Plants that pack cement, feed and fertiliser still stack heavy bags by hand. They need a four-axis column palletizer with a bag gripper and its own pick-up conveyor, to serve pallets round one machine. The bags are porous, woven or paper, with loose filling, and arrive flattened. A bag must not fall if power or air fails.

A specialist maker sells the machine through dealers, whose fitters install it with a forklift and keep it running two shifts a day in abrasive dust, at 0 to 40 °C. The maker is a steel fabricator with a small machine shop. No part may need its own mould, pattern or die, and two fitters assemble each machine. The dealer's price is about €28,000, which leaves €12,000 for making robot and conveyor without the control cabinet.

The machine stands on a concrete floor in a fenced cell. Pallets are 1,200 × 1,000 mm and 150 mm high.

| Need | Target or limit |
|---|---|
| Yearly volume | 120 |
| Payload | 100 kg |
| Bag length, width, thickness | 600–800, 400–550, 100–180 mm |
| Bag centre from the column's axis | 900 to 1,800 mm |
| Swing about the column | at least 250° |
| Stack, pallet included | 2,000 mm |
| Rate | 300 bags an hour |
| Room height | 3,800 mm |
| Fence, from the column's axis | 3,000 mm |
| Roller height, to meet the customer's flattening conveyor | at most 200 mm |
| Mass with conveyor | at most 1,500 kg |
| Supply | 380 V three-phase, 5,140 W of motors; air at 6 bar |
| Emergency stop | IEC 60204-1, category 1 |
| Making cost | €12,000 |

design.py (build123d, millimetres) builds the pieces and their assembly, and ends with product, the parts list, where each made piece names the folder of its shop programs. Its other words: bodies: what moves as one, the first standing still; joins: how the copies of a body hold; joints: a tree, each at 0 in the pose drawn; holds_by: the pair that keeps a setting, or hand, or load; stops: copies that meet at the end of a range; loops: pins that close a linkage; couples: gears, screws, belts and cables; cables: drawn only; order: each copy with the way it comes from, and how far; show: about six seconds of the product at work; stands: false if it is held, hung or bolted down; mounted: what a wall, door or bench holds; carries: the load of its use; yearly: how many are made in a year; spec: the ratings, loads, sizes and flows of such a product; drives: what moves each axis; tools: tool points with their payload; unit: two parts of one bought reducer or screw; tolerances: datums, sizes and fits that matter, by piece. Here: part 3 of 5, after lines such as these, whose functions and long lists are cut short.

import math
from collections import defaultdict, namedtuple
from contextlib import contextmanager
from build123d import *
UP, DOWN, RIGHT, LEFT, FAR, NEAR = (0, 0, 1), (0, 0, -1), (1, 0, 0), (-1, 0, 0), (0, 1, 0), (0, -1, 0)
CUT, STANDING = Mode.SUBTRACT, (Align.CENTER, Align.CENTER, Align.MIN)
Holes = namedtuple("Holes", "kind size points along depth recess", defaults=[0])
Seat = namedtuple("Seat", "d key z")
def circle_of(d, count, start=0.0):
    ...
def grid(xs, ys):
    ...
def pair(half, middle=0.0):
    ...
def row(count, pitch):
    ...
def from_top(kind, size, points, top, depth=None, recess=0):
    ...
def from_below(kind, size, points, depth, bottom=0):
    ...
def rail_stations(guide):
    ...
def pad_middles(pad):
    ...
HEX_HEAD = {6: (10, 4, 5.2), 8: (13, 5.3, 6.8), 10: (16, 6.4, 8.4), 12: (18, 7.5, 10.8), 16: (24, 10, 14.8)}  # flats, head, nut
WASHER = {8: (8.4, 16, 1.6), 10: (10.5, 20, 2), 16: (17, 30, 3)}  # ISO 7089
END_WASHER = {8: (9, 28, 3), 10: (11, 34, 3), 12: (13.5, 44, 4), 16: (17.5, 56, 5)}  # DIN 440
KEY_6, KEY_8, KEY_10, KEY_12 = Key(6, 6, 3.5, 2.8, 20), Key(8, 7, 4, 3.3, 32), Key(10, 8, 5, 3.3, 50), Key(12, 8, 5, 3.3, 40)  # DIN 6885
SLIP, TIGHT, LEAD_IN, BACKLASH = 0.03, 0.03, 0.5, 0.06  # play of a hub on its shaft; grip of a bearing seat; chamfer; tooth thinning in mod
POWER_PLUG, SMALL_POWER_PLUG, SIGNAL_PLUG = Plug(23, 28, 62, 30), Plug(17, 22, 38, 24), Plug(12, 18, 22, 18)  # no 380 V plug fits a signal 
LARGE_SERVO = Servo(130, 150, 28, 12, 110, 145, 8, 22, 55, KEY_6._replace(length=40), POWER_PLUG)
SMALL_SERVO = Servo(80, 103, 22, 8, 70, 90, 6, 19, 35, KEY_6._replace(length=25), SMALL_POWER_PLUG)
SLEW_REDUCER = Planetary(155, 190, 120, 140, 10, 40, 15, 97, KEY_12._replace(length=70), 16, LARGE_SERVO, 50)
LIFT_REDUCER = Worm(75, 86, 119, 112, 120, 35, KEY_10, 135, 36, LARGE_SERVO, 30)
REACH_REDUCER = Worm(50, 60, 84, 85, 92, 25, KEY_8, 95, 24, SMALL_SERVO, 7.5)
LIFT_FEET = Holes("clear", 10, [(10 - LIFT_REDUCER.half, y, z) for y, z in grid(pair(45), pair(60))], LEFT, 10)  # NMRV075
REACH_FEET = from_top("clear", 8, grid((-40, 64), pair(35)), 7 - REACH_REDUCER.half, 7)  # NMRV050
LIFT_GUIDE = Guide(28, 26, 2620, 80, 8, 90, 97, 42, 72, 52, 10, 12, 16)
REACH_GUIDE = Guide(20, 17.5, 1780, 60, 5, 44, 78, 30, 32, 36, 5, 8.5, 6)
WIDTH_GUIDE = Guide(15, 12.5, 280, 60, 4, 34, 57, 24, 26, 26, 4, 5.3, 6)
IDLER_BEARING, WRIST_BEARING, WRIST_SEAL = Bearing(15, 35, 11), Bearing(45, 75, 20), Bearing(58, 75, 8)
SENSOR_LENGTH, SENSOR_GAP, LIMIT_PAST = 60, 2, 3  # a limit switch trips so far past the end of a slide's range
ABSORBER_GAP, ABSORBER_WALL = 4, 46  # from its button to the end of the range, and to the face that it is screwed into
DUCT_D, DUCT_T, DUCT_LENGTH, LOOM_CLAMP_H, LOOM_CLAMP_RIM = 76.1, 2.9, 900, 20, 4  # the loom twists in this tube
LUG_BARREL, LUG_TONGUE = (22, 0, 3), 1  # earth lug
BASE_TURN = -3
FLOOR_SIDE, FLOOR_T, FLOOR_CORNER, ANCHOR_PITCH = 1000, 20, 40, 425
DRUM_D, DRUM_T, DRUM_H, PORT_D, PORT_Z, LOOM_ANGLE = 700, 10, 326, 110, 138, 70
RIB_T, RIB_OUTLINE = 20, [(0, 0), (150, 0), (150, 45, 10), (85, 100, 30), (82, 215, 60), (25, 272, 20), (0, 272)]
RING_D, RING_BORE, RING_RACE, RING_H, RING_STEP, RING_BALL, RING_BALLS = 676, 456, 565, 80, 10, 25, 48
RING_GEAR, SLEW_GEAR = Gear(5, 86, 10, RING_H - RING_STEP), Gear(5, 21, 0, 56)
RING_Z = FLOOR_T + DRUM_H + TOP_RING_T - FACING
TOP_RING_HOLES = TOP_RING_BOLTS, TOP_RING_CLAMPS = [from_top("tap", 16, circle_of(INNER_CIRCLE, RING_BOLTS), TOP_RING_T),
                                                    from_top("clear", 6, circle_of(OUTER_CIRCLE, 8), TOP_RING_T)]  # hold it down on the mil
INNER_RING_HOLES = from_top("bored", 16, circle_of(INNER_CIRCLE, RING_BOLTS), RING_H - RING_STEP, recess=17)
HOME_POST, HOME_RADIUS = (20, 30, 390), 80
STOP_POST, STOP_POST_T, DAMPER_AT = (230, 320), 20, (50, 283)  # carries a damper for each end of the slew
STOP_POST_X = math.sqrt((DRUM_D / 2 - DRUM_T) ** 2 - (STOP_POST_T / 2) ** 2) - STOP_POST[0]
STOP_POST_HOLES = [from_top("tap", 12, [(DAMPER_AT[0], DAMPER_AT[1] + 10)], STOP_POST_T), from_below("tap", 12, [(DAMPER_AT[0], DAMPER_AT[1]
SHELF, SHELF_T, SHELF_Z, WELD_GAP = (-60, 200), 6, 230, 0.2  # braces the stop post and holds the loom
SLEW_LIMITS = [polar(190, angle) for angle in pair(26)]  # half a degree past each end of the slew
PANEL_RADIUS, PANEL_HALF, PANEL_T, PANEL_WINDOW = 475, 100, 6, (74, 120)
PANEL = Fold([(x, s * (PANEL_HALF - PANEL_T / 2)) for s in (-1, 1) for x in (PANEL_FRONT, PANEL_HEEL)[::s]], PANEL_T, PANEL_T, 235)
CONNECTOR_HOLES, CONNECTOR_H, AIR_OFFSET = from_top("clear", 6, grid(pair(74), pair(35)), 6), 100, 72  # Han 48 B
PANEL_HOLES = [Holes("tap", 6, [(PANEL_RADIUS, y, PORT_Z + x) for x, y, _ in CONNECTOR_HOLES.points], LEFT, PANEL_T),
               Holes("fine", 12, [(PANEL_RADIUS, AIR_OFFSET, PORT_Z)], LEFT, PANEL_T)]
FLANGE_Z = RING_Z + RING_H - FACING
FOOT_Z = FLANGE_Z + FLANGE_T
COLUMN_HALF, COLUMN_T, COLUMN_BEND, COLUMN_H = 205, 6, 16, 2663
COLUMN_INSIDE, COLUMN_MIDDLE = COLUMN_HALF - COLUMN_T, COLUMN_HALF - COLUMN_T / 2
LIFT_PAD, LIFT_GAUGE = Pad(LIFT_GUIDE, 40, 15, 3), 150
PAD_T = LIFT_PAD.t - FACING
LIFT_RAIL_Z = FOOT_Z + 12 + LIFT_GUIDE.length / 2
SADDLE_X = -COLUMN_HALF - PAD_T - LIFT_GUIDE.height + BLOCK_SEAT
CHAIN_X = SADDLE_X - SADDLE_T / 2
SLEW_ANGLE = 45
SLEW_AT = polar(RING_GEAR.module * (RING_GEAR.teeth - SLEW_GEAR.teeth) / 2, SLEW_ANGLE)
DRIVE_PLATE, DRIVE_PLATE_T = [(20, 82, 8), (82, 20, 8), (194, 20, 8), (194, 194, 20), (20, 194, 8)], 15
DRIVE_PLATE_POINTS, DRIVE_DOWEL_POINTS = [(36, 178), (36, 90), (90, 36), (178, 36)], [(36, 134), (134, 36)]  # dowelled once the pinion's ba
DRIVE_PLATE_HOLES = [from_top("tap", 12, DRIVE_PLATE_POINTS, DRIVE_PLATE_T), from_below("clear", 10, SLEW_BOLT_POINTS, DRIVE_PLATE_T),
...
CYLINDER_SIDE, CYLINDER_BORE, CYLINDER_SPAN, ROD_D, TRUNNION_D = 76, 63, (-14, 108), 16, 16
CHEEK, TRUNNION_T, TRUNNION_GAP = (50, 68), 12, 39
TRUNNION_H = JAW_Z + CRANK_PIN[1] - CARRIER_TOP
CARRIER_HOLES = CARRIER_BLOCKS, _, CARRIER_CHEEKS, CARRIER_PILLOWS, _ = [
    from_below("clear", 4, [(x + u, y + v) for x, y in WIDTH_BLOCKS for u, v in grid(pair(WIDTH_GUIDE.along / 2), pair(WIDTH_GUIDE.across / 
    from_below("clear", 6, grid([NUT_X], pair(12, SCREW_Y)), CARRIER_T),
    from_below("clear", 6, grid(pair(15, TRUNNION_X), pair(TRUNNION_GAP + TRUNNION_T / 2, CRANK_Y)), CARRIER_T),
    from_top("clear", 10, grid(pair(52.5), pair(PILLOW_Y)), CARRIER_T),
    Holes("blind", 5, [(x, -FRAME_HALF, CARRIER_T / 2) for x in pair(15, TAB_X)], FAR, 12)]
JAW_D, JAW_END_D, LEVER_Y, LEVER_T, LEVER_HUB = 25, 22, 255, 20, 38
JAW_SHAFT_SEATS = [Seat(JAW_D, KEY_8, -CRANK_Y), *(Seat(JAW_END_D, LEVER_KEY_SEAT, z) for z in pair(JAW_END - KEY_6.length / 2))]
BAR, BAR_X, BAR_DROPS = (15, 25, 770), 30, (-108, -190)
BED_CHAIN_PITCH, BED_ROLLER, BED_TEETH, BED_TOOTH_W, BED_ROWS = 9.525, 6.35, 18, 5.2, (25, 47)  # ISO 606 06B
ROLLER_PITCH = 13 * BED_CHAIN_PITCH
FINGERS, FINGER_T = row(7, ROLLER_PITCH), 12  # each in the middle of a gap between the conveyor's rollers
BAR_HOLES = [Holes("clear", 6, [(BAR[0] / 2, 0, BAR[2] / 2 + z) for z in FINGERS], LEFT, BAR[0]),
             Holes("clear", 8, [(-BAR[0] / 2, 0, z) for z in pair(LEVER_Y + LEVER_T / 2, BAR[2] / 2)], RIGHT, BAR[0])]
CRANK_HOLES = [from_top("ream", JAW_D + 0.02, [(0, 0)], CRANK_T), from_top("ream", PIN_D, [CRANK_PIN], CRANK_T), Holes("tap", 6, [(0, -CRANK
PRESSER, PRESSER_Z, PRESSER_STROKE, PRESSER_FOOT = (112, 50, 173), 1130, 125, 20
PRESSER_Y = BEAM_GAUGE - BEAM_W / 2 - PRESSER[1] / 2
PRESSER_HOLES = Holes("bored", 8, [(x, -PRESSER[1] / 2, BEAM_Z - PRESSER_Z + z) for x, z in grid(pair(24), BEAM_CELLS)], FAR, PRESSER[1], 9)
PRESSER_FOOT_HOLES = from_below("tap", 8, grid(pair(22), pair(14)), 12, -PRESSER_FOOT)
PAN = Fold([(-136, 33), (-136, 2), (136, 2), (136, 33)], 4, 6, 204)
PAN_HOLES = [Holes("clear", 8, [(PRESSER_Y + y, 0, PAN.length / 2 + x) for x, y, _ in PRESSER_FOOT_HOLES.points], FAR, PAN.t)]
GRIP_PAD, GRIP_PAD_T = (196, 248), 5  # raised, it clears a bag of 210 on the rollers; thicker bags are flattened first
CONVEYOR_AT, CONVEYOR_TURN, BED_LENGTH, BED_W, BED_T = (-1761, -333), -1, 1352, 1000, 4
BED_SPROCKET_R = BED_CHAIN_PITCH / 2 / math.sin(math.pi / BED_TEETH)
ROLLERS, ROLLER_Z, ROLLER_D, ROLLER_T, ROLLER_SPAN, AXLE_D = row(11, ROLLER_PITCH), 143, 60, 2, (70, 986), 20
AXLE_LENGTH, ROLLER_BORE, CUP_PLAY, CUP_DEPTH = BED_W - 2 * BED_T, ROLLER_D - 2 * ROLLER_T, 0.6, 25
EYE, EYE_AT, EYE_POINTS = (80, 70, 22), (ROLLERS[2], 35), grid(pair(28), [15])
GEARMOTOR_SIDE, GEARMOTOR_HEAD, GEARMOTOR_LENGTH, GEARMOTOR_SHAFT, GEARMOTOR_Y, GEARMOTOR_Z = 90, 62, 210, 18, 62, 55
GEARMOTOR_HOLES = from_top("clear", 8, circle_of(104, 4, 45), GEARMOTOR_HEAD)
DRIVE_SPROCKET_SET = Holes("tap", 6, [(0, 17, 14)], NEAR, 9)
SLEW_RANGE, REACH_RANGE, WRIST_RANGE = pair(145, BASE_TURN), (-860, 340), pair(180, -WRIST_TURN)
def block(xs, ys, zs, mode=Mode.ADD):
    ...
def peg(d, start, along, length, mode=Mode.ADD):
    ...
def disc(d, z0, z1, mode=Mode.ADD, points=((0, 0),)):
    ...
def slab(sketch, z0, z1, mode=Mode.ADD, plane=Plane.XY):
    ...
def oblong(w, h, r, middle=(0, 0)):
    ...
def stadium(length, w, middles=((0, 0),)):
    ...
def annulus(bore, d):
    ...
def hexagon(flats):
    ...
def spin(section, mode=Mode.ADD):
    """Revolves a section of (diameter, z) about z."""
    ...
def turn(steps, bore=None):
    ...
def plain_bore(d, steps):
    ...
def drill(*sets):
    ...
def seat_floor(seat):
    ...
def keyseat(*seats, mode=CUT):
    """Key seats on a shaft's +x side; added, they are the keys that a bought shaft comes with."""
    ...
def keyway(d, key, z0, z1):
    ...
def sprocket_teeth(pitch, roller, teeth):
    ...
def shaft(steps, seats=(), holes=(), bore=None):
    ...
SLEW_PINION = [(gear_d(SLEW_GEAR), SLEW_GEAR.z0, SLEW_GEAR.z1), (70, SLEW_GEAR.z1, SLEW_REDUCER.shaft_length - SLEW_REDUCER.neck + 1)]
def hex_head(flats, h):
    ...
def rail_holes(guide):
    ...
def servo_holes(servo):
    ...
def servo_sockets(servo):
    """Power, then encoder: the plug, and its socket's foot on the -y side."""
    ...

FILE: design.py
def make_belt_pulley():
    with BuildPart() as part:
        turn(PULLEY, plain_bore(REACH_REDUCER.bore, PULLEY))
        disc(5.2, *pair(IDLER_TREAD), CUT, circle_of(2 * BELT_INNER - 1.6, PULLEY_TEETH))
        keyway(REACH_REDUCER.bore, KEY_8, *pair(PULLEY_W / 2))
    return part.part


def make_toothed_belt():
    with BuildPart() as part:
        with BuildSketch():  # its back without the teeth
            SlotCenterToCenter(PULLEY_X - IDLER_X, 2 * BELT_OUTER)
            SlotCenterToCenter(PULLEY_X - IDLER_X, 2 * BELT_INNER, mode=CUT)
        extrude(amount=BELT_W / 2, both=True)
        with BuildSketch(Pos((IDLER_X - PULLEY_X) / 2, 0)):  # the teeth that lie on the idler, as one band
            add(annulus(2 * IDLER_R, 2 * BELT_INNER))
            Rectangle(BELT_OUTER, 2 * BELT_OUTER, align=(Align.MAX, Align.CENTER), mode=Mode.INTERSECT)
        extrude(amount=BELT_W / 2, both=True)
    return part.part


def link_cheeks(pivot, heel, outer, other=None):
    """A pair of cheeks from x = heel round the pivot: outer ones have eyes, inner ones pins. They clear the cheeks that turn about x = other."""
    y = LINK_W / 2 - (0 if outer else LINK_CHEEK + LINK_PLAY)
    with BuildSketch() as cheek:
        with Locations((pivot, 0)):
            Circle(LINK_H / 2)
        with Locations(((pivot + heel) / 2, 0)):
            Rectangle(abs(pivot - heel), LINK_H)
        if other is not None:
            with Locations((other, 0)):
                Circle(LINK_H / 2 + LINK_PLAY, mode=CUT)
    for s in (-1, 1):
        slab(cheek.sketch, *sorted((-s * y, s * (LINK_CHEEK - y))), plane=Plane.XZ)
        if outer:
            peg(LINK_PIN + LINK_PLAY, (pivot, s * y, 0), (0, -s, 0), LINK_CHEEK, CUT)
        else:
            peg(LINK_PIN, (pivot, s * y, 0), (0, s, 0), LINK_CHEEK + LINK_PLAY + 0.5)


def make_drag_link():
    heel = LINK_H / 2 * math.tan(math.radians(LINK_SWING))
    with BuildPart() as part:
        link_cheeks(0, LINK_PITCH - heel, True, LINK_PITCH)
        link_cheeks(LINK_PITCH, heel, False, 0)
        web = (LINK_H / 2 + 2, LINK_PITCH - LINK_H / 2 - 2)
        for s in (-1, 1):
            block(web, (s * LINK_W / 2, s * (LINK_W / 2 - 2 * LINK_CHEEK)), pair(LINK_H / 2))
            block((heel, LINK_PITCH - heel), pair(LINK_W / 2 - 2 * LINK_CHEEK), (s * LINK_H / 2, s * (LINK_H / 2 - LINK_BAR)))
    return part.part


def end_holes(side):
    floor = LINK_H / 2 - LINK_BAR
    return Holes("clear", 6, [(side * END_SCREW, y, side * floor) for y in END_SCREWS], (0, 0, side), END_RISE - floor)


def make_drag_end(side):
    """side -1: the end with pins, fixed by its outer face; side 1: the end with eyes, fixed by its inner face."""
    span = (side * (LINK_H / 2 + 6), side * END_LENGTH)
    with BuildPart() as part:
        link_cheeks(0, span[1], side > 0)
        block(span, pair(LINK_W / 2), (side * (LINK_H / 2 - LINK_BAR), side * END_RISE))
        drill(end_holes(side))
    return part.part


def make_lead_screw():
    """Right-hand thread on +z and left-hand on -z, either side of the collar that stops the nuts."""
    collar, shoulder = JAW_X + NUT_X - NUT_BLOCK[0] / 2 - NUT_COLLAR - WIDTH_IN, (BEAM_LENGTH - SCREW_END_PLAY) / 2 - BUSH_COLLAR
    journal, end = JOURNAL_D - 0.04, HANDWHEEL_X + 24
    with BuildPart() as part:
        turn([(journal, 1 - HANDWHEEL_X, -shoulder), (SCREW_D, -shoulder, -collar), (20, -collar, collar), (SCREW_D, collar, shoulder), (journal, shoulder, end)])
        block((JOURNAL_D / 2 - 1, JOURNAL_D), pair(JOURNAL_D), (HANDWHEEL_X + 2, end), CUT)
    return part.part


def collared_bush(bore, d, length, collar):
    steps = [(d + 6, -collar, 0), (d + 0.04, 0, length)]
    return shaft(steps, bore=plain_bore(bore, steps))


def make_lead_nut():
    return collared_bush(SCREW_D + 0.1, NUT_D, NUT_BLOCK[0], NUT_COLLAR)


def make_screw_bush():
    return collared_bush(JOURNAL_D, BUSH_D, END_PLATE_T, BUSH_COLLAR)


def make_handwheel():
    with BuildPart() as part:
        spin([(JOURNAL_D, 0), (26, 0), (26, 15), (HANDWHEEL_D - 16, HANDWHEEL_W - 11), (HANDWHEEL_D - 16, HANDWHEEL_W - 6), (30, 24), (JOURNAL_D, 24)])
        with Locations((0, 0, HANDWHEEL_W - 8)):
            Torus(HANDWHEEL_D / 2 - 8, 8)
        drill(HANDWHEEL_SET)
    return part.part


def make_lock_knob():
    with BuildPart() as part:
        spin([(0, 17), (8, 17), (8, 0), (18, 0), (18, 8), (36, 11), (36, 20), (30, 23), (14, 23), (14, 21), (0, 21)])
        disc(10, 8, 23, CUT, circle_of(40, 7))
    return part.part


# ================================================================ bought pieces: air and electrics
JAW_PORTS = [(x, 0, CYLINDER_SIDE / 2 + 14) for x in (CYLINDER_SPAN[0] + 14, CYLINDER_SPAN[1] - 16)]
JAW_REEDS = [(x, y, CYLINDER_SIDE / 2 + 5) for x, y in ((CYLINDER_SPAN[0] + 21, 22), (CYLINDER_SPAN[1] - 21, -22))]  # open, shut
PRESSER_PORTS = [(s * (PRESSER[0] / 2 + 12), -16, 110) for s in (-1, 1)]
PRESSER_REED = (-PRESSER[0] / 2 - 5, 10, PRESSER[2] - 40)
CLEVIS_X, PISTON_W = -TRUNNION_X - CRANK_PIN[0], 18
VALVE_PORTS = [(x, VALVES[1] / 2, VALVES[2] / 2 + 8) for x in (-62, -50, -38, -26, -14, -2)]
UNION_PORTS = [(x, y, UNION_H + 8) for x, y in circle_of(46, 6)]


def make_jaw_cylinder():
    """About its trunnions; the rod leaves toward -x."""
    front, back = CYLINDER_SPAN
    with BuildPart() as part:
        slab(oblong(CYLINDER_SIDE, CYLINDER_SIDE, 8), front, back, plane=Plane.YZ)
        for y in pair(CYLINDER_SIDE / 2):
            block((-front, back - 14), pair(2, y), pair(14), CUT)
        peg(24, (0, 0.2 - TRUNNION_GAP, 0), FAR, 2 * TRUNNION_GAP - 0.4)
        peg(TRUNNION_D - 0.05, (0, -TRUNNION_GAP - TRUNNION_T, 0), FAR, 2 * (TRUNNION_GAP + TRUNNION_T))
        for x, y, z in JAW_REEDS:
            block(pair(12, x), pair(3, y), (0, z))
        for port in JAW_PORTS:  # piloted check valves, which lock the jaw if a hose or the supply fails
            peg(20, port, DOWN, 15)
            peg(4, port, DOWN, 25, CUT)
        peg(CYLINDER_BORE, (front + 12, 0, 0), RIGHT, PISTON_W + JAW_STROKE, CUT)
        peg(ROD_D + 0.06, (front, 0, 0), RIGHT, 12, CUT)
    return part.part


def make_jaw_piston():
    piston = CYLINDER_SPAN[0] + 12
    with BuildPart() as part:
        block((CLEVIS_X - 14, CLEVIS_X + 44), pair(CLEVIS_W / 2), pair(12))
        block((CLEVIS_X - 14, CLEVIS_X + 26), pair(CRANK_T / 2 + 0.4), pair(12), CUT)
        peg(PIN_D, (CLEVIS_X, -CLEVIS_W / 2, 0), FAR, CLEVIS_W, CUT)
        peg(ROD_D, (CLEVIS_X + 44, 0, 0), RIGHT, piston - CLEVIS_X - 44)
        peg(CYLINDER_BORE - 0.06, (piston, 0, 0), RIGHT, PISTON_W)
    return part.part


def make_presser_cylinder():
    with BuildPart() as part:
        slab(oblong(*PRESSER[:2], 4), 0, PRESSER[2])
        block((PRESSER_REED[0], 0), pair(3, PRESSER_REED[1]), pair(12, PRESSER_REED[2]))
        for port in PRESSER_PORTS:
            peg(13, port, (-port[0], 0, 0), 14)
        disc(ROD_D + 0.06, 0, PRESSER[2], CUT, grid(pair(40), [0]))
        disc(ROD_D + 0.06, 0, 20, CUT)
        disc(32, 20, 35 + PRESSER_STROKE, CUT)
        drill(PRESSER_HOLES)
    return part.part


def make_presser_slide():
    with BuildPart() as part:
        slab(oblong(PRESSER[0] - 2, PRESSER[1] - 4, 4), -PRESSER_FOOT, PRESSER_FOOT_HOLES.depth - PRESSER_FOOT)
        disc(ROD_D, -10, PRESSER[2] - 2, points=grid(pair(40), [0]))
        disc(ROD_D, -10, 25 + PRESSER_STROKE)
        disc(31.94, 20 + PRESSER_STROKE, 35 + PRESSER_STROKE)
        drill(PRESSER_FOOT_HOLES)
    return part.part


def make_valve_island():
    length, w, h = VALVES
    with BuildPart() as part:
        block(pair(length / 2), (0, w), pair(h / 2))
        for x in (-44, -20, 4):
            block(pair(0.75, x), (0, w), (-5, h), CUT)
        disc(10, h / 2, VALVE_PORTS[0][2], points=[p[:2] for p in VALVE_PORTS])
        drill(*VALVE_HOLES)
    return part.part


def make_union_rotor():
    """Its collar screws on to the wrist shaft; its passages and rings are left out."""
    d, h = UNION_COLLAR
    with BuildPart() as part:
        turn([(d, -h, -0.1), (30, -0.1, UNION_H - 20), (36, UNION_H - 20, UNION_H - 8)])
        disc(LOCKNUT[0], -h, UNION_GRIP - h, CUT)
        drill(UNION_SET)
    return part.part


def make_union_stator():
    with BuildPart() as part:
        turn([(UNION_D, 0, UNION_H)])
        with BuildSketch():
            SlotCenterPoint((UNION_TAB[0] / 2, UNION_TAB[1] / 2), UNION_TAB, 16)
        extrude(amount=UNION_TAB_T)
        disc(10, UNION_H, UNION_PORTS[0][2], points=[(0, 0), *(p[:2] for p in UNION_PORTS)])
        disc(30.06, 0, UNION_H - 8, CUT)
        disc(36.06, UNION_H - 20.05, UNION_H - 7.95, CUT)
        drill(UNION_HOLES)
    return part.part


def make_pressure_switch():
    with BuildPart() as part:
        slab(oblong(48, 36, 5), 6, 48)
        slab(hexagon(17), 0, 6)
        disc(12, -8, 0)
    return part.part


def make_proximity_switch():
    return shaft([(10.5, 0, 2), (12, 2, SENSOR_LENGTH - 3), (9, SENSOR_LENGTH - 3, SENSOR_LENGTH)])


def make_base_connector():
    with BuildPart() as part:
        slab(oblong(165, 90, 8), 0, CONNECTOR_HOLES.depth)
        slab(oblong(128, 84, 8), 0, 34)
        slab(oblong(122, 78, 12), 34, CONNECTOR_H)
        block(pair(30), pair(47), (22, 46))  # locking levers
        drill(CONNECTOR_HOLES)
    return part.part


def make_air_coupling():
    with BuildPart() as part:
        hex_head(19, 8)
        disc(12, -14, 0)
        disc(16, 8, 26)
        disc(8, -14, 26, CUT)
    return part.part


def make_panel_socket(d, plug):
    with BuildPart() as part:
        hex_head(plug.thread + 5, 5)
        disc(d, -10, 0)
        disc(plug.thread, 5, 18)
        disc(plug.thread - 4, 8, 18, CUT)
    return part.part


def make_bag_sensor():
    with BuildPart() as part:
        slab(oblong(*EYE[:2], 4), 0, EYE[2])
        for x in row(3, 24):
            peg(14, (x, -EYE[1] / 2 - 4, EYE[2] / 2), FAR, EYE[1] + 8)
        drill(from_top("clear", 6, EYE_POINTS, EYE[2]))
    return part.part


# ================================================================ bought pieces: conveyor
def roller_end(length, neck):
    """A weld-in cup that meets the tube's end at z = 0; its ball bearing is built in."""
    steps = [(neck, 0.4 - length, -4), (ROLLER_D, -4, 0), (ROLLER_BORE - CUP_PLAY, 0, CUP_DEPTH)]
    turn(steps, [(AXLE_D + 0.06, steps[0][1], 10), (44, 10, CUP_DEPTH)])


def make_roller_cup():
    with BuildPart() as part:
        roller_end(BED_W - BED_T - ROLLER_SPAN[1], 30)
    return part.part


def make_roller_head():
    teeth = sprocket_teeth(BED_CHAIN_PITCH, BED_ROLLER, BED_TEETH)
    with BuildPart() as part:
        roller_end(ROLLER_SPAN[0] - BED_T, 42)
        for y in BED_ROWS:
            slab(teeth, *pair(BED_TOOTH_W / 2, y - ROLLER_SPAN[0]))
        disc(AXLE_D + 0.06, -ROLLER_SPAN[0], 0, CUT)
    return part.part


def make_drive_sprocket():
    with BuildPart() as part:
        slab(sprocket_teeth(BED_CHAIN_PITCH, BED_ROLLER, BED_TEETH), *pair(BED_TOOTH_W / 2))
        disc(34, 0, 22)
        disc(GEARMOTOR_SHAFT, -BED_TOOTH_W, 22, CUT)
        keyway(GEARMOTOR_SHAFT, KEY_6, -BED_TOOTH_W, 22)
        drill(DRIVE_SPROCKET_SET)
    return part.part


def make_roller_chain():
    tips = 2 * BED_SPROCKET_R + 0.8 * BED_ROLLER
    with BuildPart() as part:
        for d, half, mode in ((tips + 3, 4.5, Mode.ADD), (tips - 13, 4.5, CUT), (tips, BED_TOOTH_W / 2 + 0.25, CUT)):
            slab(stadium(ROLLER_PITCH + d, d), -half, half, mode)
    return part.part


def make_gearmotor():
    with BuildPart() as part:
        slab(oblong(GEARMOTOR_SIDE, GEARMOTOR_SIDE, 6), 0, GEARMOTOR_HEAD)
        disc(84, GEARMOTOR_HEAD, GEARMOTOR_LENGTH)
        disc(GEARMOTOR_SHAFT + 0.06, 0, 20, CUT)
        disc(50, 19.95, 40.05, CUT)
        drill(GEARMOTOR_HOLES)
    return part.part


def make_gearmotor_shaft():
    with BuildPart() as part:
        turn([(GEARMOTOR_SHAFT, -41, 20), (48, 20, 40)])
        keyseat(Seat(GEARMOTOR_SHAFT, KEY_6, -28), mode=Mode.ADD)
    return part.part


# ================================================================ assembly: where each copy stands, on which body, and in which order
PLACES, BODIES, JOINS, STEPS, OUTLETS = defaultdict(list), defaultdict(list), [], [[]], {}


def at(x=0, y=0, z=0, up=UP, x_dir=None):
    return Plane((x, y, z), x_dir=x_dir or (FAR if up[0] else RIGHT), z_dir=up).location


def numbers(vector):
    return [round(v, 6) for v in vector]


def point_of(place, point=(0, 0, 0)):
    return (place * Pos(*point)).position


def way_of(place, way=UP):
    return point_of(place, way) - point_of(place)


def step(copies, way, travel):
    STEPS[-1].append({"put": copies, "from": numbers(way), "travel": travel})
    return copies


def join(how, copies, *others):
    JOINS.extend([a, b, how] for a in copies for group in others for b in group)
    return copies


@contextmanager
def aside(name, way=UP, travel=500, path=None):
    """What is put within is built aside, and then brought in as one."""
    STEPS.append([])
    yield
    steps = STEPS.pop()
    move = {"path": [numbers(p) for p in path]} if path else {"from": numbers(way), "travel": travel}
    STEPS[-1] += [{"group": name, "steps": steps}, {"put": ["@" + name], **move}]


class Body:
    """Puts copies on one moving body; places and ways are given in its frame."""

    def __init__(self, name, frame=Pos()):
        self.name, self.frame = name, frame

    def add(self, piece, *places):
        first = len(PLACES[piece])
        PLACES[piece] += [self.frame * place for place in places]
        copies = [f"{piece}-{k + 1}" for k in range(first, len(PLACES[piece]))]
        BODIES[self.name] += copies
        return copies

    def put(self, piece, *places, way=UP, travel=300):
        return step(self.add(piece, *places), way_of(self.frame, way), travel)

    def slip_in(self, piece, place, holes, side, rise=0):
        """Screws or nuts with no room above them: each comes from the nearer of the two sides, and drops by rise."""
        out = -Vector(holes.along)
        for way in (Vector(side), -Vector(side)):
            copies = self.add(piece, *[place * at(*p, tuple(out)) for p in holes.points if way.dot(Vector(p)) > 0])
            STEPS[-1].append({"put": copies, "path": [numbers(way_of(self.frame * place, move)) for move in (out * rise, way * 100) if move.length]})

    def earth(self, place, holes, angle):
        """A cable lug screwed to bare metal; gives the points at which its lead arrives."""
        seat = place * Pos(*holes.points[0]) * Rot(0, 0, angle)
        self.axial("Earth lug", seat)
        self.axial("Cap screw M6x8", seat * Pos(0, 0, LUG_TONGUE))
        return self.p(*[point_of(seat * Pos(run, 0, 0), LUG_BARREL) for run in (30, 0)])

    def fit(self, piece, place, holes, lift=0, travel=120):
        """A screw, nut, washer or pin at the mouth of each hole of the piece that stands at place, or at each of several places."""
        out = tuple(-v for v in holes.along)
        places = [p * at(*point, out) * Pos(0, 0, lift - holes.recess) for p in (place if isinstance(place, list) else [place]) for point in holes.points]
        return self.put(piece, *places, way=way_of(places[0]), travel=travel)

    def axial(self, piece, place, travel=120):
        return self.put(piece, place, way=way_of(place), travel=travel)

    def end_washer(self, size, place):
        self.axial(f"End washer M{size}", place, 40)
        self.axial({8: "Hex bolt M8x16", 10: "Hex bolt M10x20", 12: "Hex bolt M12x25", 16: "Hex bolt M16x35"}[size], place * Pos(0, 0, END_WASHER[size][2]), 40)

    def keys(self, place, *seats):
        for seat in seats:
            self.axial(f"Key {seat.key.w}", place * seat_floor(seat).location, 30)

    def sensor(self, face, wall, from_front=False):
        """A proximity switch with its face at that place, locked by a nut on the wall that lies so far behind the face."""
        self.put("Proximity switch", face, way=way_of(face, DOWN if from_front else UP), travel=80)
        self.axial("Switch nut", face * at(0, 0, wall, DOWN if from_front else UP), 70)
        return self.name, point_of(self.frame * face, (0, 0, SENSOR_LENGTH))

    def absorber(self, button, wall=ABSORBER_WALL):
        """A shock absorber with its button at that place, screwed in from the front and locked by a nut on the wall."""
        self.put("Shock absorber", button, way=way_of(button, DOWN), travel=120)
        self.axial("Absorber nut", button * at(0, 0, wall, DOWN), 100)

    def p(self, *points):
        return [(self.name, point_of(self.frame, point)) for point in points]


def fit_servo(axis, servo, body, place, exits):
    """Bolts a servo on its reducer, and plugs in its two leads."""
    size, rotor = "Large" if servo is LARGE_SERVO else "Small", Body(f"{axis} rotor", body.frame)
    name = f"{axis.capitalize()} servo" if servo is LARGE_SERVO else "Small servo"
    parts = body.add(f"{name} stator", place) + rotor.add(f"{name} rotor", place) + body.add(f"{name} encoder", place)
    step(parts, way_of(body.frame * place), 300)
    body.fit({"Large": "Cap screw M8x25", "Small": "Cap screw M6x20"}[size], place, servo_holes(servo), travel=200)
    for lead, (plug, foot), way in zip(("power", "encoder"), servo_sockets(servo), exits):
        seat = place * at(*foot, NEAR, way)
        body.axial({POWER_PLUG: "Power plug", SMALL_POWER_PLUG: "Small power plug", SIGNAL_PLUG: "Signal plug"}[plug], seat, 15)
        outlet = (plug.nose, 0, plug.height - 0.4 * plug.d)
        OUTLETS[f"{axis} {lead}"] = [(body.name, point_of(body.frame * seat * Pos(run, 0, 0), outlet)) for run in (50, 0)]
    return parts[:2]


def fit_planetary(axis, body, place):
    name = f"{axis.capitalize()} reducer"
    parts = Body(f"{axis} rotor", body.frame).add(f"{name} sun", place) + Body(f"{axis} pinion", body.frame).add(f"{name} output", place)
    step(body.add(f"{name} case", place) + parts, UP, 200)
    return parts


def fit_worm_reducer(axis, unit, body, output, place, way, key_angle=0):
    name = f"{axis.capitalize()} reducer"
    parts = Body(f"{axis} rotor").add(f"{name} worm", place * Pos(unit.centres, 0, 0) * Rot(0, 0, key_angle)) + output.add(f"{name} wheel", place * at(up=FAR))
    step(body.add(f"{name} case", place) + parts, way, 200)
    return parts


base, turret, weight, arm = Body("base", Rot(0, 0, BASE_TURN)), Body("column"), Body("counterweight", Pos(WEIGHT_X, 0, WEIGHT_Z)), Body("arm")
carriage, gripper = Body("carriage", Pos(WRIST_X, 0, 0)), Body("gripper", Pos(WRIST_X, 0, 0) * Rot(0, 0, WRIST_TURN))
bed, inlet = Body("base", Pos(*CONVEYOR_AT, 0) * Rot(0, 0, CONVEYOR_TURN)), Body("base", Rot(0, 0, BASE_TURN + LOOM_ANGLE))

# Every screw and nut but the two lock knobs is set with medium-strength thread locker

# Pedestal: MAG fillet welds.
floor_plate = base.put("Floor plate", Pos())
drum = join("weld", base.put("Drum", Pos(0, 0, FLOOR_T), travel=100), floor_plate)
join("weld", base.put("Rib", *[Rot(0, 0, a) * at(DRUM_D / 2, RIB_T / 2, FLOOR_T, NEAR) for a in range(45, 360, 90)], travel=400), floor_plate, drum)
join("weld", base.put("Home post", Pos(-HOME_RADIUS, 0, FLOOR_T), travel=400), floor_plate)
stop_post_at, shelf_top = at(STOP_POST_X, STOP_POST_T / 2, FLOOR_T, NEAR), SHELF_Z + SHELF_T
stop_post = join("weld", base.put("Stop post", stop_post_at, travel=400), floor_plate, drum)
shelf = join("weld", base.put("Stop shelf", Pos(0, 0, SHELF_Z)), drum, stop_post)
top_ring_at, ring_at, panel_at = Pos(0, 0, FLOOR_T + DRUM_H), Pos(0, 0, RING_Z), Pos(0, 0, FLOOR_T)
top_ring = join("weld", base.put("Top ring", top_ring_at), drum)
connector_box = join("weld", inlet.put("Connector box", panel_at, way=RIGHT), floor_plate)
join("weld", inlet.put("Connector box lid", panel_at * Pos(0, 0, PANEL.length), way=RIGHT), connector_box, drum)
connector_at = at(PANEL_RADIUS, 0, FLOOR_T + PORT_Z, RIGHT, UP)
inlet.axial("Base connector", connector_at, 300)
inlet.fit("Cap screw M6x12", connector_at, CONNECTOR_HOLES)
inlet.fit("Air coupling", panel_at, PANEL_HOLES[1])
for holes in STOP_POST_HOLES:
    base.fit("Slew damper", stop_post_at, holes, travel=40)
SLEW_LIMIT_Z = FLANGE_Z - DOG[2] - SENSOR_GAP
slew_limits = [base.sensor(at(x, y, SLEW_LIMIT_Z, DOWN), SLEW_LIMIT_Z - shelf_top, True) for x, y in SLEW_LIMITS]
join("press", Body(base.name).put("Loom clamp", Pos(0, 0, shelf_top)), shelf)
join("press", base.fit("Ring plug", top_ring_at, TOP_RING_CLAMPS), top_ring)
inner_ring = base.add("Slewing inner ring", ring_at)
step(inner_ring + base.add("Slewing balls", Pos(0, 0, RING_Z + RING_H / 2)) + turret.add("Slewing outer ring", ring_at), UP, 200)
base.fit("Cap screw M16x70", ring_at, INNER_RING_HOLES)

# Column: two folded shells, seam welded, with the slew drive in its foot.
flange_at, foot_at, cap_at, slew_at = Pos(0, 0, FLANGE_Z), Pos(0, 0, FOOT_Z), Pos(0, 0, CAP_Z), Pos(*SLEW_AT, FOOT_Z + DRIVE_PLATE_T)
SLEW_RATIO = RING_GEAR.teeth / SLEW_GEAR.teeth
slew_pinion, switch_post_at = Body("slew pinion"), Pos(SWITCH_POST_X, -LIMIT_Y, FOOT_Z)
UPPER_LIMIT_X = WEIGHT_X + WEIGHT_XS[1] + SENSOR_GAP

with aside("column", UP, 300):
    flange, shells = turret.put("Foot flange", flange_at), []
    duct = join("weld", turret.put("Cable duct", foot_at), flange)
    join("weld", turret.put("Switch post", switch_post_at), flange)
    for s, piece in ((-1, "Near shell"), (1, "Far shell")):
        with aside(piece.lower(), (0, s, 0), 600):
            shell = turret.put(piece, foot_at)
            brace_at = Rot(0, 0, s * 45) * Pos(0, s * BRACE_RADIUS, LIFT_RAIL_Z - BRACE[2] / 2)
            join("weld", turret.put("Corner brace", brace_at, way=(0, -s, 0)), shell)  # an unbroken seam fills the vee along each edge
            join("weld", turret.put("Guide bar", Pos(WEIGHT_X, s * (COLUMN_INSIDE - GUIDE_BAR[1] / 2), GUIDE_BAR_Z), way=(0, -s, 0)), shell)
            join("weld", turret.put("Rail pad", *[at(-COLUMN_HALF, s * LIFT_GAUGE, LIFT_RAIL_Z + z, LEFT, UP) for z in pad_middles(LIFT_PAD)], way=LEFT), shell)
            join("weld", turret.put("Lifting lug", at(-s * LUG_T / 2, s * COLUMN_HALF, LUG_Z, (s, 0, 0), (0, s, 0)), way=(0, s, 0)), shell)
        shells += join("weld", shell, flange, shells)
    cap = join("weld", turret.put("Column cap", cap_at), shells)
    join("weld", turret.put("Slew dog", at(-DOG_RADIUS, 0, FLANGE_Z - DOG[2], UP, LEFT), way=DOWN), flange)
    join("press", turret.fit("Dowel", cap_at, CAP_HOLES[1], -CAP_T), cap)
    join("press", turret.put("Dowel", *[Pos(x, y, FOOT_Z - 14) for x, y in DRIVE_DOWEL_POINTS], way=DOWN), flange)
    join("press", turret.axial("Loom grommet", flange_at * at(up=DOWN)), flange)
    upper_clamp = join("press", turret.add("Loom clamp", foot_at * Pos(0, 0, DUCT_LENGTH)), duct)
    STEPS[-1].append({"put": upper_clamp, "path": [[0, 0, 2 * LOOM_CLAMP_H], [HATCH_X, 0, 0], [0, 500, 0]]})  # through the upper hatch
    upper_limit = turret.sensor(at(UPPER_LIMIT_X, -LIMIT_Y, UPPER_LIMIT_Z, RIGHT), SWITCH_POST_X + SWITCH_POST[0] / 2 - UPPER_LIMIT_X)
    with aside("slew drive", path=[(0, 0, 180), (HATCH_X - (DRIVE_PLATE[0][0] + DRIVE_PLATE[2][0]) / 2, 0, 0), (0, 500, 0)]):
        slew_gearing = fit_planetary("slew", turret, slew_at)
        turret.put("Slew drive plate", foot_at, way=DOWN)
        turret.fit("Hex bolt M10x30", foot_at, DRIVE_PLATE_HOLES[1])
        mesh = Rot(0, 0, SLEW_ANGLE + (BASE_TURN - SLEW_ANGLE) * SLEW_RATIO)
        PLACES["Slew reducer output"][0] *= mesh
        pinion_at = slew_at * mesh * Pos(0, 0, -SLEW_REDUCER.neck - SLEW_PINION[-1][2])
        slew_gear = slew_pinion.put("Slew pinion", pinion_at, way=DOWN)
        slew_pinion.end_washer(SLEW_REDUCER.end_screw, pinion_at * at(up=DOWN))
        slew_motor = fit_servo("slew", LARGE_SERVO, turret, slew_at * Pos(0, 0, SLEW_REDUCER.length), (UP, UP))
    turret.fit("Hex bolt M12x35", flange_at, FLANGE_DRIVE)
turret.fit("Washer M16", flange_at, FLANGE_BOLTS)
turret.fit("Hex bolt M16x50", flange_at, FLANGE_BOLTS, WASHER[16][2])
turret.fit("Grease nipple", flange_at, FLANGE_NIPPLE)
join("press", turret.fit("Access plug", flange_at, FLANGE_ACCESS), flange)
HOME_Z = FLOOR_T + HOME_POST[2] + SENSOR_GAP
slew_switch = turret.sensor(Pos(-HOME_RADIUS, 0, HOME_Z), FOOT_Z - HOME_Z)
column_earth = turret.earth(flange_at, FLANGE_EARTH, -90)
hatches_at, hanger_at = [at(HATCH_X, COLUMN_HALF, z, FAR) for z in HATCH_ZS], Pos(HANGER_X, -COLUMN_HALF, HANGER_Z)
turret.put("Hatch cover", *hatches_at, way=FAR)
turret.fit("Cap screw M6x8", hatches_at, HATCH_HOLES[0])
turret.put("Chain hanger", hanger_at, way=NEAR)
turret.fit("Cap screw M6x12", hanger_at, HANGER_FOOT)
join("snap", turret.put("Outlet grommet", at(OUTLET_X, -COLUMN_HALF, OUTLET_Z, FAR), way=NEAR), shells[:1])
join("snap", turret.put("Cap grommet", Pos(*CAP_OUTLET, CAP_Z)), cap)
lower_limit = turret.sensor(at(SADDLE_X + SENSOR_GAP, LIMIT_Y, LOWER_LIMIT_Z, RIGHT), -COLUMN_HALF - SADDLE_X - SENSOR_GAP, True)
lift_rails_at = [at(-COLUMN_HALF - PAD_T, y, LIFT_RAIL_Z, LEFT, UP) for y in pair(LIFT_GAUGE)]
turret.put("Lift rail", *lift_rails_at, way=LEFT)
turret.fit("Cap screw M8x25", lift_rails_at, rail_holes(LIFT_GUIDE))

saddle_at, bridge_at = at(SADDLE_X, 0, SADDLE_Z, LEFT, NEAR), Pos(SADDLE_X, 0, SADDLE_TOP)
ear_at = at(LIFT_TRACK.start[0] - END_RISE, -SADDLE_SIDE / 2, EAR_Z, LEFT, NEAR)
NUT_M16 = HEX_HEAD[16][2]
LOWER_BUTTON_Z, UPPER_BUTTON_Z = FOOT_Z + ABSORBER_GAP - LIFT_RANGE[0], HEAD_Z - ABSORBER_GAP - LIFT_RANGE[1]  # they meet foot flange and head plate
anchor = Body("chain anchor", Pos(CHAIN_X, 0, 0))
with aside("saddle", UP, 2100):
    saddle = arm.put("Saddle", saddle_at)
    join("weld", arm.put("Saddle ear", ear_at, way=NEAR), saddle)
    join("weld", arm.put("Stop bar", Pos(SADDLE_X + STOP_BAR[0] / 2, 0, LOWER_BUTTON_Z + ABSORBER_WALL), way=RIGHT), saddle)
    arm_earth = arm.earth(ear_at, EAR_HOLES[1], 90)
    join("press", arm.fit("Dowel", saddle_at, SADDLE_HOLES[2], -12), saddle)
    arm.put("Lift block", *[at(-COLUMN_HALF - PAD_T, y, SADDLE_Z + z, LEFT, UP) for y, z in LIFT_BLOCKS], way=RIGHT)
    arm.fit("Hex bolt M10x30", saddle_at, SADDLE_HOLES[0])
    with aside("anchor bridge"):  # if the chain slackens, the anchor drops, its washer leaves the switch, and the robot stops
        bridge = arm.put("Anchor bridge", bridge_at)
        slack_switch = arm.sensor(bridge_at * Pos(SLACK_SENSOR_X, 0, 1), BRIDGE[2] - 1)
        saddle_anchor = anchor.put("Saddle anchor", Pos(0, 0, SADDLE_ANCHOR_Z))
        anchor_washer = anchor.axial("End washer M16", at(0, 0, SADDLE_TOP, DOWN))
        for k in range(2):
            anchor.axial("Nut M16", at(0, 0, SADDLE_TOP - END_WASHER[16][2] - k * NUT_M16, DOWN))
    arm.fit("Cap screw M10x40", bridge_at, BRIDGE_HOLES[0])
    for x, y in LIFT_ABSORBERS:
        arm.absorber(Pos(SADDLE_X + x, y, LOWER_BUTTON_Z))
        arm.absorber(at(SADDLE_X + x, y, UPPER_BUTTON_Z, DOWN), UPPER_BUTTON_Z - SADDLE_TOP - BRIDGE[2])

with aside("counterweight", UP, 1300):
    for k in range(WEIGHT_PLATES):
        weight.put("Weight plate" if 0 < k < WEIGHT_PLATES - 1 else "Weight end plate", Pos(0, 0, k * WEIGHT_T))
    weight.fit("Tie rod", Pos(0, 0, WEIGHT_H - WEIGHT_T), WEIGHT_HOLES[0], (TIE_ROD_LENGTH - WEIGHT_H) / 2, 450)
    for face in (Pos(0, 0, WEIGHT_H), at(up=DOWN)):
        shoes_at = [face * Rot(0, 0, a) * Pos(0, SHOE_Y, 0) for a in (0, 180)]
        weight.fit("Nut M16", face, WEIGHT_HOLES[0], -WEIGHT_T)
        weight.put("Guide shoe", *shoes_at, way=way_of(face))
        weight.fit("End washer M8", shoes_at, SHOE_HOLES[0])
        weight.fit("Cap screw M8x30", shoes_at, SHOE_HOLES[0], END_WASHER[8][2])
    weight.put("Nut M16", Pos(0, 0, WEIGHT_H))
    weight.put("Weight anchor", Pos(0, 0, WEIGHT_ANCHOR_Z - WEIGHT_Z))

# Head: worm reducer, shaft, sprocket and outboard bearing.
head_at, upright_at, head_shaft_at = Pos(0, 0, HEAD_Z), at(HEAD_X, UPRIGHT_Y, SHAFT_Z, NEAR), at(HEAD_X, 0, SHAFT_Z, FAR, UP)
lift_reducer_at, unit_at, head_shaft = at(HEAD_X, LIFT_REDUCER_Y, SHAFT_Z, RIGHT, UP), at(HEAD_X, UPRIGHT_Y, SHAFT_Z, FAR, LEFT), Body("head shaft")
with aside("head"):
    head_plate = turret.put("Head plate", head_at)
    upright = join("weld", turret.put("Head upright", upright_at), head_plate)
    join("weld", turret.put("Head gusset", *[at(x + GUSSET_T / 2, UPRIGHT_Y - UPRIGHT_T, HEAD_Z + HEAD_T, LEFT, NEAR)
                                             for x in pair((UPRIGHT_W - GUSSET_T) / 2, HEAD_X)]), head_plate, upright)
    with aside("lift gearing", path=[(0, 11, 0), (0, 0, 300)]):
        head_shaft.put("Head shaft", head_shaft_at)
        head_shaft.keys(head_shaft_at, *HEAD_SHAFT_SEATS)
        head_shaft.put("Lift sprocket", head_shaft_at, way=NEAR)
        step(turret.add("Flange unit", unit_at) + head_shaft.add("Flange insert", unit_at), NEAR, 150)
        head_shaft.fit("Set screw M6x6", unit_at, UNIT_SET, -0.5)
        lift_gearing = fit_worm_reducer("lift", LIFT_REDUCER, turret, head_shaft, lift_reducer_at, FAR, 90)
        head_shaft.end_washer(12, head_shaft_at * Pos(0, 0, LIFT_HUB[1]))
    turret.slip_in("Cap screw M10x20", lift_reducer_at, LIFT_FEET, FAR, 22)
    turret.slip_in("Nut M12", unit_at, UNIT_HOLES, RIGHT)
    turret.fit("Cap screw M12x40", upright_at, UPRIGHT_HOLES[0], travel=150)
turret.fit("Cap screw M12x30", head_at, HEAD_BOLTS, travel=250)
lift_motor = fit_servo("lift", LARGE_SERVO, turret, lift_reducer_at * Pos(LIFT_REDUCER.centres, 0, LIFT_REDUCER.flange_z) * Rot(0, 0, 90), (LEFT, LEFT))
lift_chain = (anchor.add("Lift chain outer end", Pos(0, 0, SADDLE_ANCHOR_Z + ANCHOR_PIN))
              + weight.add("Lift chain inner end", Pos(0, 0, WEIGHT_ANCHOR_Z - WEIGHT_Z + ANCHOR_PIN)))
STEPS[-1].append({"put": lift_chain, "in_place": "wound"})  # laid over the sprocket and pinned to both anchors

# Arm: a welded frame of two tubes, bolted and dowelled to the saddle.
root_at, idler_at, idler = at(ROOT_X + ROOT_T, 0, ROOT_Z, LEFT, NEAR), at(IDLER_X, BELT_Y, BELT_Z, FAR), Body("idler")
cheeks_at = [at(IDLER_X, BELT_Y + s * CHEEK_GAP, BELT_Z, (0, s, 0), (-s, 0, 0)) for s in (-1, 1)]
stops_at = [at(WRIST_X - end + s * (HOUSING[0][0] / 2 + ABSORBER_GAP), 0, ARM_Z, (s, 0, 0), (0, s, 0)) for s, end in zip((1, -1), REACH_RANGE)]
jack_at, tray_at = at(JACK_X + JACK_T, REACH_REDUCER_Y, ARM_TOP, LEFT, NEAR), at(TIP_X, TRAY_Y, TRAY_Z, RIGHT)
reach_rails_at = [Pos(REACH_RAIL_X, y, ARM_TOP) for y in pair(ARM_GAUGE)]
with aside("arm", LEFT):
    root = arm.put("Root plate", root_at)
    tubes = join("weld", arm.put("Arm tube", *[Pos(TIP_X, y, ARM_Z) for y in pair(ARM_GAUGE)], way=LEFT), root)
    root_deck = join("weld", arm.put("Root deck", Pos(ROOT_X, 0, ARM_TOP - DECK_T)), tubes, root)
    join("weld", arm.put("Root sole", Pos(ROOT_X, 0, ARM_BOTTOM), way=DOWN), tubes, root)
    tip_deck = join("weld", arm.put("Tip deck", Pos(TIP_X, 0, TUBE_TOP - DECK_T)), tubes)
    join("weld", arm.put("Tip plate", at(TIP_X, 0, ARM_Z, LEFT, NEAR), way=LEFT), tubes)
    for tube, y in zip(tubes, pair(ARM_GAUGE)):
        join("weld", arm.put("Arm pad", *[Pos(REACH_RAIL_X + x, y, TUBE_TOP) for x in pad_middles(REACH_PAD)]), [tube])
    for foot, place in zip((tip_deck, tubes[1:]), cheeks_at):  # welded with a spacer of the axle's length between them
        join("weld", arm.put("Idler cheek", place), foot)
    join("weld", arm.put("Stop lug", *[place * Pos(0, 0, ABSORBER_WALL) for place in stops_at]), tubes)
    join("weld", arm.put("Jack lug", jack_at), root_deck)
    join("weld", arm.put("Cable tray", tray_at, way=NEAR), tubes[:1])
arm.fit("Hex bolt M16x35", root_at, ROOT_HOLES[0])
arm.put("Reach rail", *reach_rails_at)
arm.fit("Cap screw M5x20", reach_rails_at, rail_holes(REACH_GUIDE))
for place in stops_at:
    arm.absorber(place * Pos(0, STOP_RISE, 0))
for x, y in REACH_BLOCKS:
    STEPS[-1].append({"put": carriage.add("Reach block", Pos(x, y, ARM_TOP)), "path": [[ROOT_X - 60 - WRIST_X - x, 0, 0], [0, 0, 400]]})
with aside("idler"):
    wheel = idler.put("Idler", idler_at)
    for s in (-1, 1):
        side = idler_at * at(0, 0, s * IDLER_WEB, (0, 0, s))
        if s > 0:
            arm.put("Idler axle", idler_at, way=FAR)
        step(join("press", idler.add("Idler bearing outer", side), wheel) + arm.add("Idler bearing inner", side), (0, s, 0), 60)
    for s in (-1, 1):
        arm.axial("Shim", idler_at * at(0, 0, s * PULLEY_W / 2, (0, 0, s)))
for place in cheeks_at:
    arm.fit("Hex bolt M8x16", place, CHEEK_HOLES[0])

# Reach drive: the seat is jacked back to tension the belt.
reach_reducer_at, seat_at = Pos(PULLEY_X, REACH_REDUCER_Y, BELT_Z), Pos(PULLEY_X, REACH_REDUCER_Y, ARM_TOP)
pulley_shaft_at, pulley = at(PULLEY_X, 0, BELT_Z, FAR), Body("pulley")
with aside("reach drive"):
    reach_gearing = fit_worm_reducer("reach", REACH_REDUCER, arm, pulley, reach_reducer_at, UP)
    arm.put("Reducer seat", seat_at, way=DOWN)
    arm.slip_in("Nut M8", reach_reducer_at, REACH_FEET, FAR)
    arm.fit("Sunk screw M8x35", seat_at, SEAT_HOLES[0])
    with aside("pulley shaft", FAR, 200):
        pulley.put("Pulley shaft", pulley_shaft_at)
        pulley.keys(pulley_shaft_at, *PULLEY_SHAFT_SEATS)
        belt_pulley = pulley.put("Belt pulley", pulley_shaft_at * Pos(0, 0, BELT_Y), way=FAR)
        pulley.end_washer(10, pulley_shaft_at * Pos(0, 0, PULLEY_HUB[1]))
    pulley.end_washer(10, pulley_shaft_at * at(0, 0, REACH_HUB[0], DOWN))
    reach_motor = fit_servo("reach", SMALL_SERVO, arm, reach_reducer_at * Pos(REACH_REDUCER.centres, 0, REACH_REDUCER.flange_z), ((-1, 0, -1),) * 2)
arm.fit("Washer M8", seat_at, SEAT_SLOTS, travel=300)
arm.fit("Cap screw M8x35", seat_at, SEAT_SLOTS, WASHER[8][2], 300)
arm.fit("Cap screw M8x25", jack_at, JACK_HOLES[0], 25 - (PULLEY_X + SEAT_MIDDLE - SEAT[0] / 2 - JACK_X))

# Carriage: built on the bench from the tool flange up, where the lower cone is pressed on and the preload is set.
carriage_at, clamp_at, post_at = Pos(0, 0, CARRIAGE_Z), Pos(CLAMP_X, BELT_Y, CARRIAGE_TOP), at(POST_X, 0, CARRIAGE_TOP, RIGHT)
tool_at = Pos(0, 0, TOOL_Z)
bearings_at = [carriage_at * at(0, 0, z, out) for z, out in zip(HOUSING_BORE[1][1:], (DOWN, UP))]
seals_at = [carriage_at * at(0, 0, z, out) * Pos(0, 0, -LEAD_IN - WRIST_SEAL.w) for z, out in ((HOUSING[0][1], DOWN), (HOUSING[-1][2], UP))]
with aside("carriage"):
    wrist_shaft = gripper.put("Wrist shaft", tool_at)
    gripper.keys(tool_at, WRIST_SHAFT_SEATS[0])
    gripper.put("Tool flange", tool_at)
    lower_seal = carriage.put("Wrist seal", seals_at[0])  # a forked shim on the tool flange's step pushes it home as the housing comes down
    join("press", gripper.put("Wrist bearing cone", bearings_at[0]), wrist_shaft)
    with aside("wrist housing"):
        housing = join("press", carriage.put("Wrist housing", carriage_at), lower_seal)
        for place in bearings_at:
            join("press", carriage.axial("Wrist bearing cup", place), housing)
    gripper.put("Wrist bearing cone", bearings_at[1])
    join("press", carriage.put("Wrist seal", seals_at[1]), housing)
    carriage.put("Carriage plate", carriage_at)
    carriage.fit("Sunk screw M8x25", carriage_at, CARRIAGE_HOUSING)
    gripper.keys(tool_at, WRIST_SHAFT_SEATS[1])
    wrist_wheel = gripper.put("Wrist wheel", carriage_at)
    gripper.put("Locknut", tool_at * Pos(0, 0, NUT_SEAT))
    join("press", gripper.axial("Wrist grommet", tool_at * at(0, 0, WRIST_SHAFT[0][1], DOWN)), wrist_shaft)
carriage.fit("Cap screw M5x12", carriage_at, CARRIAGE_BLOCKS)

# Gripper: raised on to the pilot and the dowel of the tool flange, and screwed to it.
top_plate_at, screw_at, presser_at = Pos(0, 0, BEAM_TOP), at(0, SCREW_Y, BEAM_Z, RIGHT, UP), Pos(0, PRESSER_Y, PRESSER_Z)
width_rails_at = [at(x, y, BEAM_BOTTOM, DOWN) for x, y in grid(pair(WIDTH_RAIL_X), pair(BEAM_GAUGE))]
lead_screw, presser, SIDES, jaws = Body("lead screw", gripper.frame), Body("presser", gripper.frame), {"right": 1, "left": -1}, {}


def slot_nuts(size, points, out):
    """Slid in from the beam's end, under the slots' mouths at those points."""
    gripper.put(f"Slot nut M{size}", *[at(*p, out) * Pos(0, 0, -SLOT_LIP) for p in points], way=RIGHT, travel=BEAM_LENGTH + 50)


def build_beam(y):
    gripper.put("Gripper beam", at(0, y, BEAM_Z, RIGHT))
    slot_nuts(8, [(x, v, BEAM_TOP) for x, v, _ in TOP_PLATE_HOLES[0].points if v == y], UP)
    slot_nuts(4, [(x + u, y, BEAM_BOTTOM) for x in pair(WIDTH_RAIL_X) for u in rail_stations(WIDTH_GUIDE)], DOWN)
    rails_at = [place for place in width_rails_at if place.position.Y * y > 0]
    gripper.put("Width rail", *rails_at, way=DOWN)
    gripper.fit("Cap screw M4x16", rails_at, rail_holes(WIDTH_GUIDE))


def swung(s, y, t=0):
    """The place of a piece t thick with its middle at y on the open jaw."""
    return at(s * JAW_X, y + s * t / 2, JAW_Z, (0, -s, 0), (s, 0, 0)) * Rot(0, 0, JAW_SWING)


def build_jaw(side, s):
    """One carrier with its shaft, levers and cylinder; s points outward along x."""
    carrier, jaw, cylinder, piston = (Body(f"{side} {name}", gripper.frame) for name in ("carrier", "jaw", "cylinder", "piston"))
    plate_at = at(s * JAW_X, 0, CARRIER_TOP - CARRIER_T * (s > 0), (0, 0, s), (s, 0, 0))
    beneath = lambda holes: from_below("clear", holes.size, [(s * (JAW_X + x), y) for x, y, _ in holes.points], CARRIER_T, CARRIER_TOP - CARRIER_T)
    shaft_at, cylinder_at = swung(s, 0) * Rot(0 if s > 0 else 180, 0, 0), at(s * (JAW_X + TRUNNION_X), CRANK_Y, CARRIER_TOP + TRUNNION_H, UP, (s, 0, 0))
    pillows_at = [at(s * JAW_X, e * PILLOW_Y, JAW_Z, (0, -e, 0), (e, 0, 0)) for e in (-1, 1)]
    carrier.put("Jaw carrier", plate_at)
    carrier.put("Width block", *[at(s * (JAW_X + x), y, BEAM_BOTTOM, DOWN) for x, y in WIDTH_BLOCKS])
    carrier.fit("Cap screw M4x14", Pos(), beneath(CARRIER_BLOCKS))
    with aside(f"{side} cylinder"):
        drive = step(cylinder.add("Jaw cylinder", cylinder_at) + piston.add("Jaw piston", cylinder_at), UP, 100)
        for e in (-1, 1):
            carrier.axial("Trunnion cheek", at(s * (JAW_X + TRUNNION_X), CRANK_Y + e * TRUNNION_GAP, CARRIER_TOP, (0, e, 0), (-e, 0, 0)))
    carrier.fit("Cap screw M6x20", Pos(), beneath(CARRIER_CHEEKS))
    with aside(f"{side} jaw shaft", DOWN, 200):
        jaw.put("Jaw shaft", shaft_at)
        jaw.keys(shaft_at, JAW_SHAFT_SEATS[0])
        jaw.put("Jaw crank", swung(s, CRANK_Y, CRANK_T), way=FAR)
        jaw.fit("Set screw M6x10", swung(s, CRANK_Y, CRANK_T), CRANK_HOLES[2], JAW_D / 2 + 10 - CRANK_HUB)
        for place in pillows_at:
            step(carrier.add("Pillow block", place) + jaw.add("Pillow insert", place), way_of(gripper.frame * place, DOWN), 100)
        jaw.fit("Set screw M6x6", pillows_at, PILLOW_SET, -0.5)
    carrier.fit("Hex bolt M10x35", pillows_at, PILLOW_HOLES)
    carrier.put("Nut M10", *[Pos(x, y, CARRIER_TOP) for x, y, _ in beneath(CARRIER_PILLOWS).points])
    piston.axial("Clevis pin", at(s * (JAW_X - CRANK_PIN[0]), CRANK_Y + CLEVIS_W / 2, JAW_Z + CRANK_PIN[1], FAR))
    piston.axial("Nut M10", at(s * (JAW_X - CRANK_PIN[0]), CRANK_Y - CLEVIS_W / 2, JAW_Z + CRANK_PIN[1], NEAR))
    jaw.keys(shaft_at, *JAW_SHAFT_SEATS[1:])
    for e in (-1, 1):
        jaw.put("Jaw lever", swung(s, e * (LEVER_Y + LEVER_T / 2), LEVER_T), way=(0, e, 0))
        jaw.end_washer(8, at(s * JAW_X, e * (LEVER_Y + LEVER_T), JAW_Z, (0, e, 0)))
    return drive


def build_comb(jaw, s):
    bars_at = [swung(s, 0, BAR[2]) * Pos(BAR_X + BAR[0] / 2, drop, 0) for drop in BAR_DROPS]
    jaw.put("Finger bar", *bars_at, way=way_of(swung(s, 0), DOWN), travel=300)
    jaw.fit("Cap screw M8x30", bars_at, BAR_HOLES[1], travel=40)
    jaw.put("Finger", *[swung(s, y, FINGER_T) for y in FINGERS], way=way_of(swung(s, 0), LEFT))
    jaw.fit("Cap screw M6x25", bars_at, BAR_HOLES[0], travel=30)

with aside("gripper", DOWN, 400):
    top_plate = gripper.put("Top plate", top_plate_at)
    join("press", gripper.fit("Dowel", top_plate_at, TOP_PLATE_HOLES[2], -13), top_plate)
    with aside("far beam", DOWN):
        build_beam(BEAM_GAUGE)
        slot_nuts(8, [(x, BEAM_GAUGE - BEAM_W / 2, PRESSER_Z + z) for x, _, z in PRESSER_HOLES.points], NEAR)
        presser_drive = step(gripper.add("Presser cylinder", presser_at) + presser.add("Presser slide", presser_at), way_of(gripper.frame, NEAR), 100)
        gripper.fit("Cap screw M8x50", presser_at, PRESSER_HOLES)
    with aside("near beam", DOWN):
        build_beam(-BEAM_GAUGE)
        for side, s in SIDES.items():
            Body(f"{side} carrier", gripper.frame).put("T-bolt", at(s * (JAW_X + TAB_X), SLOT_LIP - FRAME_HALF, LOCK_Z, NEAR), way=(s, 0, 0))
    gripper.fit("Cap screw M8x25", top_plate_at, TOP_PLATE_HOLES[0])
    with aside("lead screw", DOWN):
        nuts_at = {side: at(s * (JAW_X + NUT_X - NUT_BLOCK[0] / 2), SCREW_Y, BEAM_Z, (s, 0, 0)) for side, s in SIDES.items()}
        spindle, nuts, nut_blocks = lead_screw.put("Lead screw", screw_at), {}, {}
        for side, s in SIDES.items():
            with aside(f"{side} nut", way_of(gripper.frame, (s, 0, 0))):
                nut_blocks[side] = Body(f"{side} carrier", gripper.frame).put("Nut block", Pos(s * (JAW_X + NUT_X), SCREW_Y, CARRIER_TOP))
                nuts[side] = join("press", Body(f"{side} carrier", gripper.frame).put("Lead nut", nuts_at[side], way=(-s, 0, 0)), nut_blocks[side])
    bushes = {}
    for side, s in SIDES.items():
        carrier, end_at = Body(f"{side} carrier", gripper.frame), at(s * BEAM_LENGTH / 2, 0, BEAM_Z, (s, 0, 0))
        tab_at = at(s * (JAW_X + TAB_X), -FRAME_HALF, TAB_Z, NEAR)
        with aside(f"{side} jaw", way_of(gripper.frame, (s, 0, 0))):
            jaws[side] = build_jaw(side, s)
        carrier.fit("Cap screw M6x20", Pos(s * (JAW_X + NUT_X), SCREW_Y, CARRIER_TOP), NUT_BLOCK_HOLES[0], CARRIER_T)
        build_comb(Body(f"{side} jaw", gripper.frame), s)
        carrier.axial("Lock tab", tab_at, 30)
        carrier.fit("Cap screw M5x16", tab_at, TAB_HOLES[0])
        carrier.axial("Lock knob", tab_at * Pos(0, LOCK_Z - TAB_Z, TAB_T))  # squeezes the lips of the beam's slot between T-bolt and tab
        with aside(f"{side} end plate", way_of(gripper.frame, (s, 0, 0))):
            end_plate = gripper.put("End plate", end_at)
            bushes[side] = join("press", gripper.put("Screw bush", end_at * Pos(SCREW_Y, 0, 0), way=(-s, 0, 0)), end_plate)
        gripper.fit("Sunk screw M8x25", end_at, END_PLATE_HOLES[0])
    lead_screw.axial("Handwheel", screw_at * Pos(0, 0, HANDWHEEL_X))
    lead_screw.fit("Set screw M6x6", screw_at * Pos(0, 0, HANDWHEEL_X), HANDWHEEL_SET, -2)
    pan_at = at(-PAN.length / 2, 0, PRESSER_Z - PRESSER_FOOT - PAN.t, RIGHT)
    pan = presser.put("Presser pan", pan_at, way=DOWN, travel=100)
    presser.fit("Button screw M8x16", pan_at, PAN_HOLES[0])
    join("glue", presser.put("Presser pad", Pos(0, 0, pan_at.position.Z - GRIP_PAD_T), way=DOWN, travel=100), pan)
for piece, z, rise in (("Washer M10", TOOL_T, 2), ("Cap screw M10x30", TOOL_T + WASHER[10][2], 32)):  # passed in between the arm's tubes
    for s in (-1, 1):
        STEPS[-1].append({"put": gripper.add(piece, *[tool_at * Pos(x, y, z) for x, y in TOOL_POINTS if s * x > 0]), "path": [[0, 0, rise], [s * 300, 0, 0], [0, 0, 400]]})

# Reach belt, clamped to the carriage.
carriage.put("Clamp base", clamp_at)
belt = arm.add("Toothed belt", at((PULLEY_X + IDLER_X) / 2, BELT_Y, BELT_Z, FAR))
STEPS[-1].append({"put": belt, "in_place": "wound"})  # the endless belt is laid on with the idler lifted out and the seat slid forward
belt_clamp = carriage.add("Belt clamp", clamp_at * Pos(0, 0, CLAMP_BASE_T))
STEPS[-1].append({"put": belt_clamp, "path": [[0, 0, 10], [0, 300, 0]]})
carriage.fit("Cap screw M6x35", clamp_at, CLAMP_HOLES[0], CLAMP_BASE_T)

# Wrist drive, drag chain post and valves.
WRIST_RATIO = WHEEL_GEAR.teeth / WRIST_GEAR.teeth
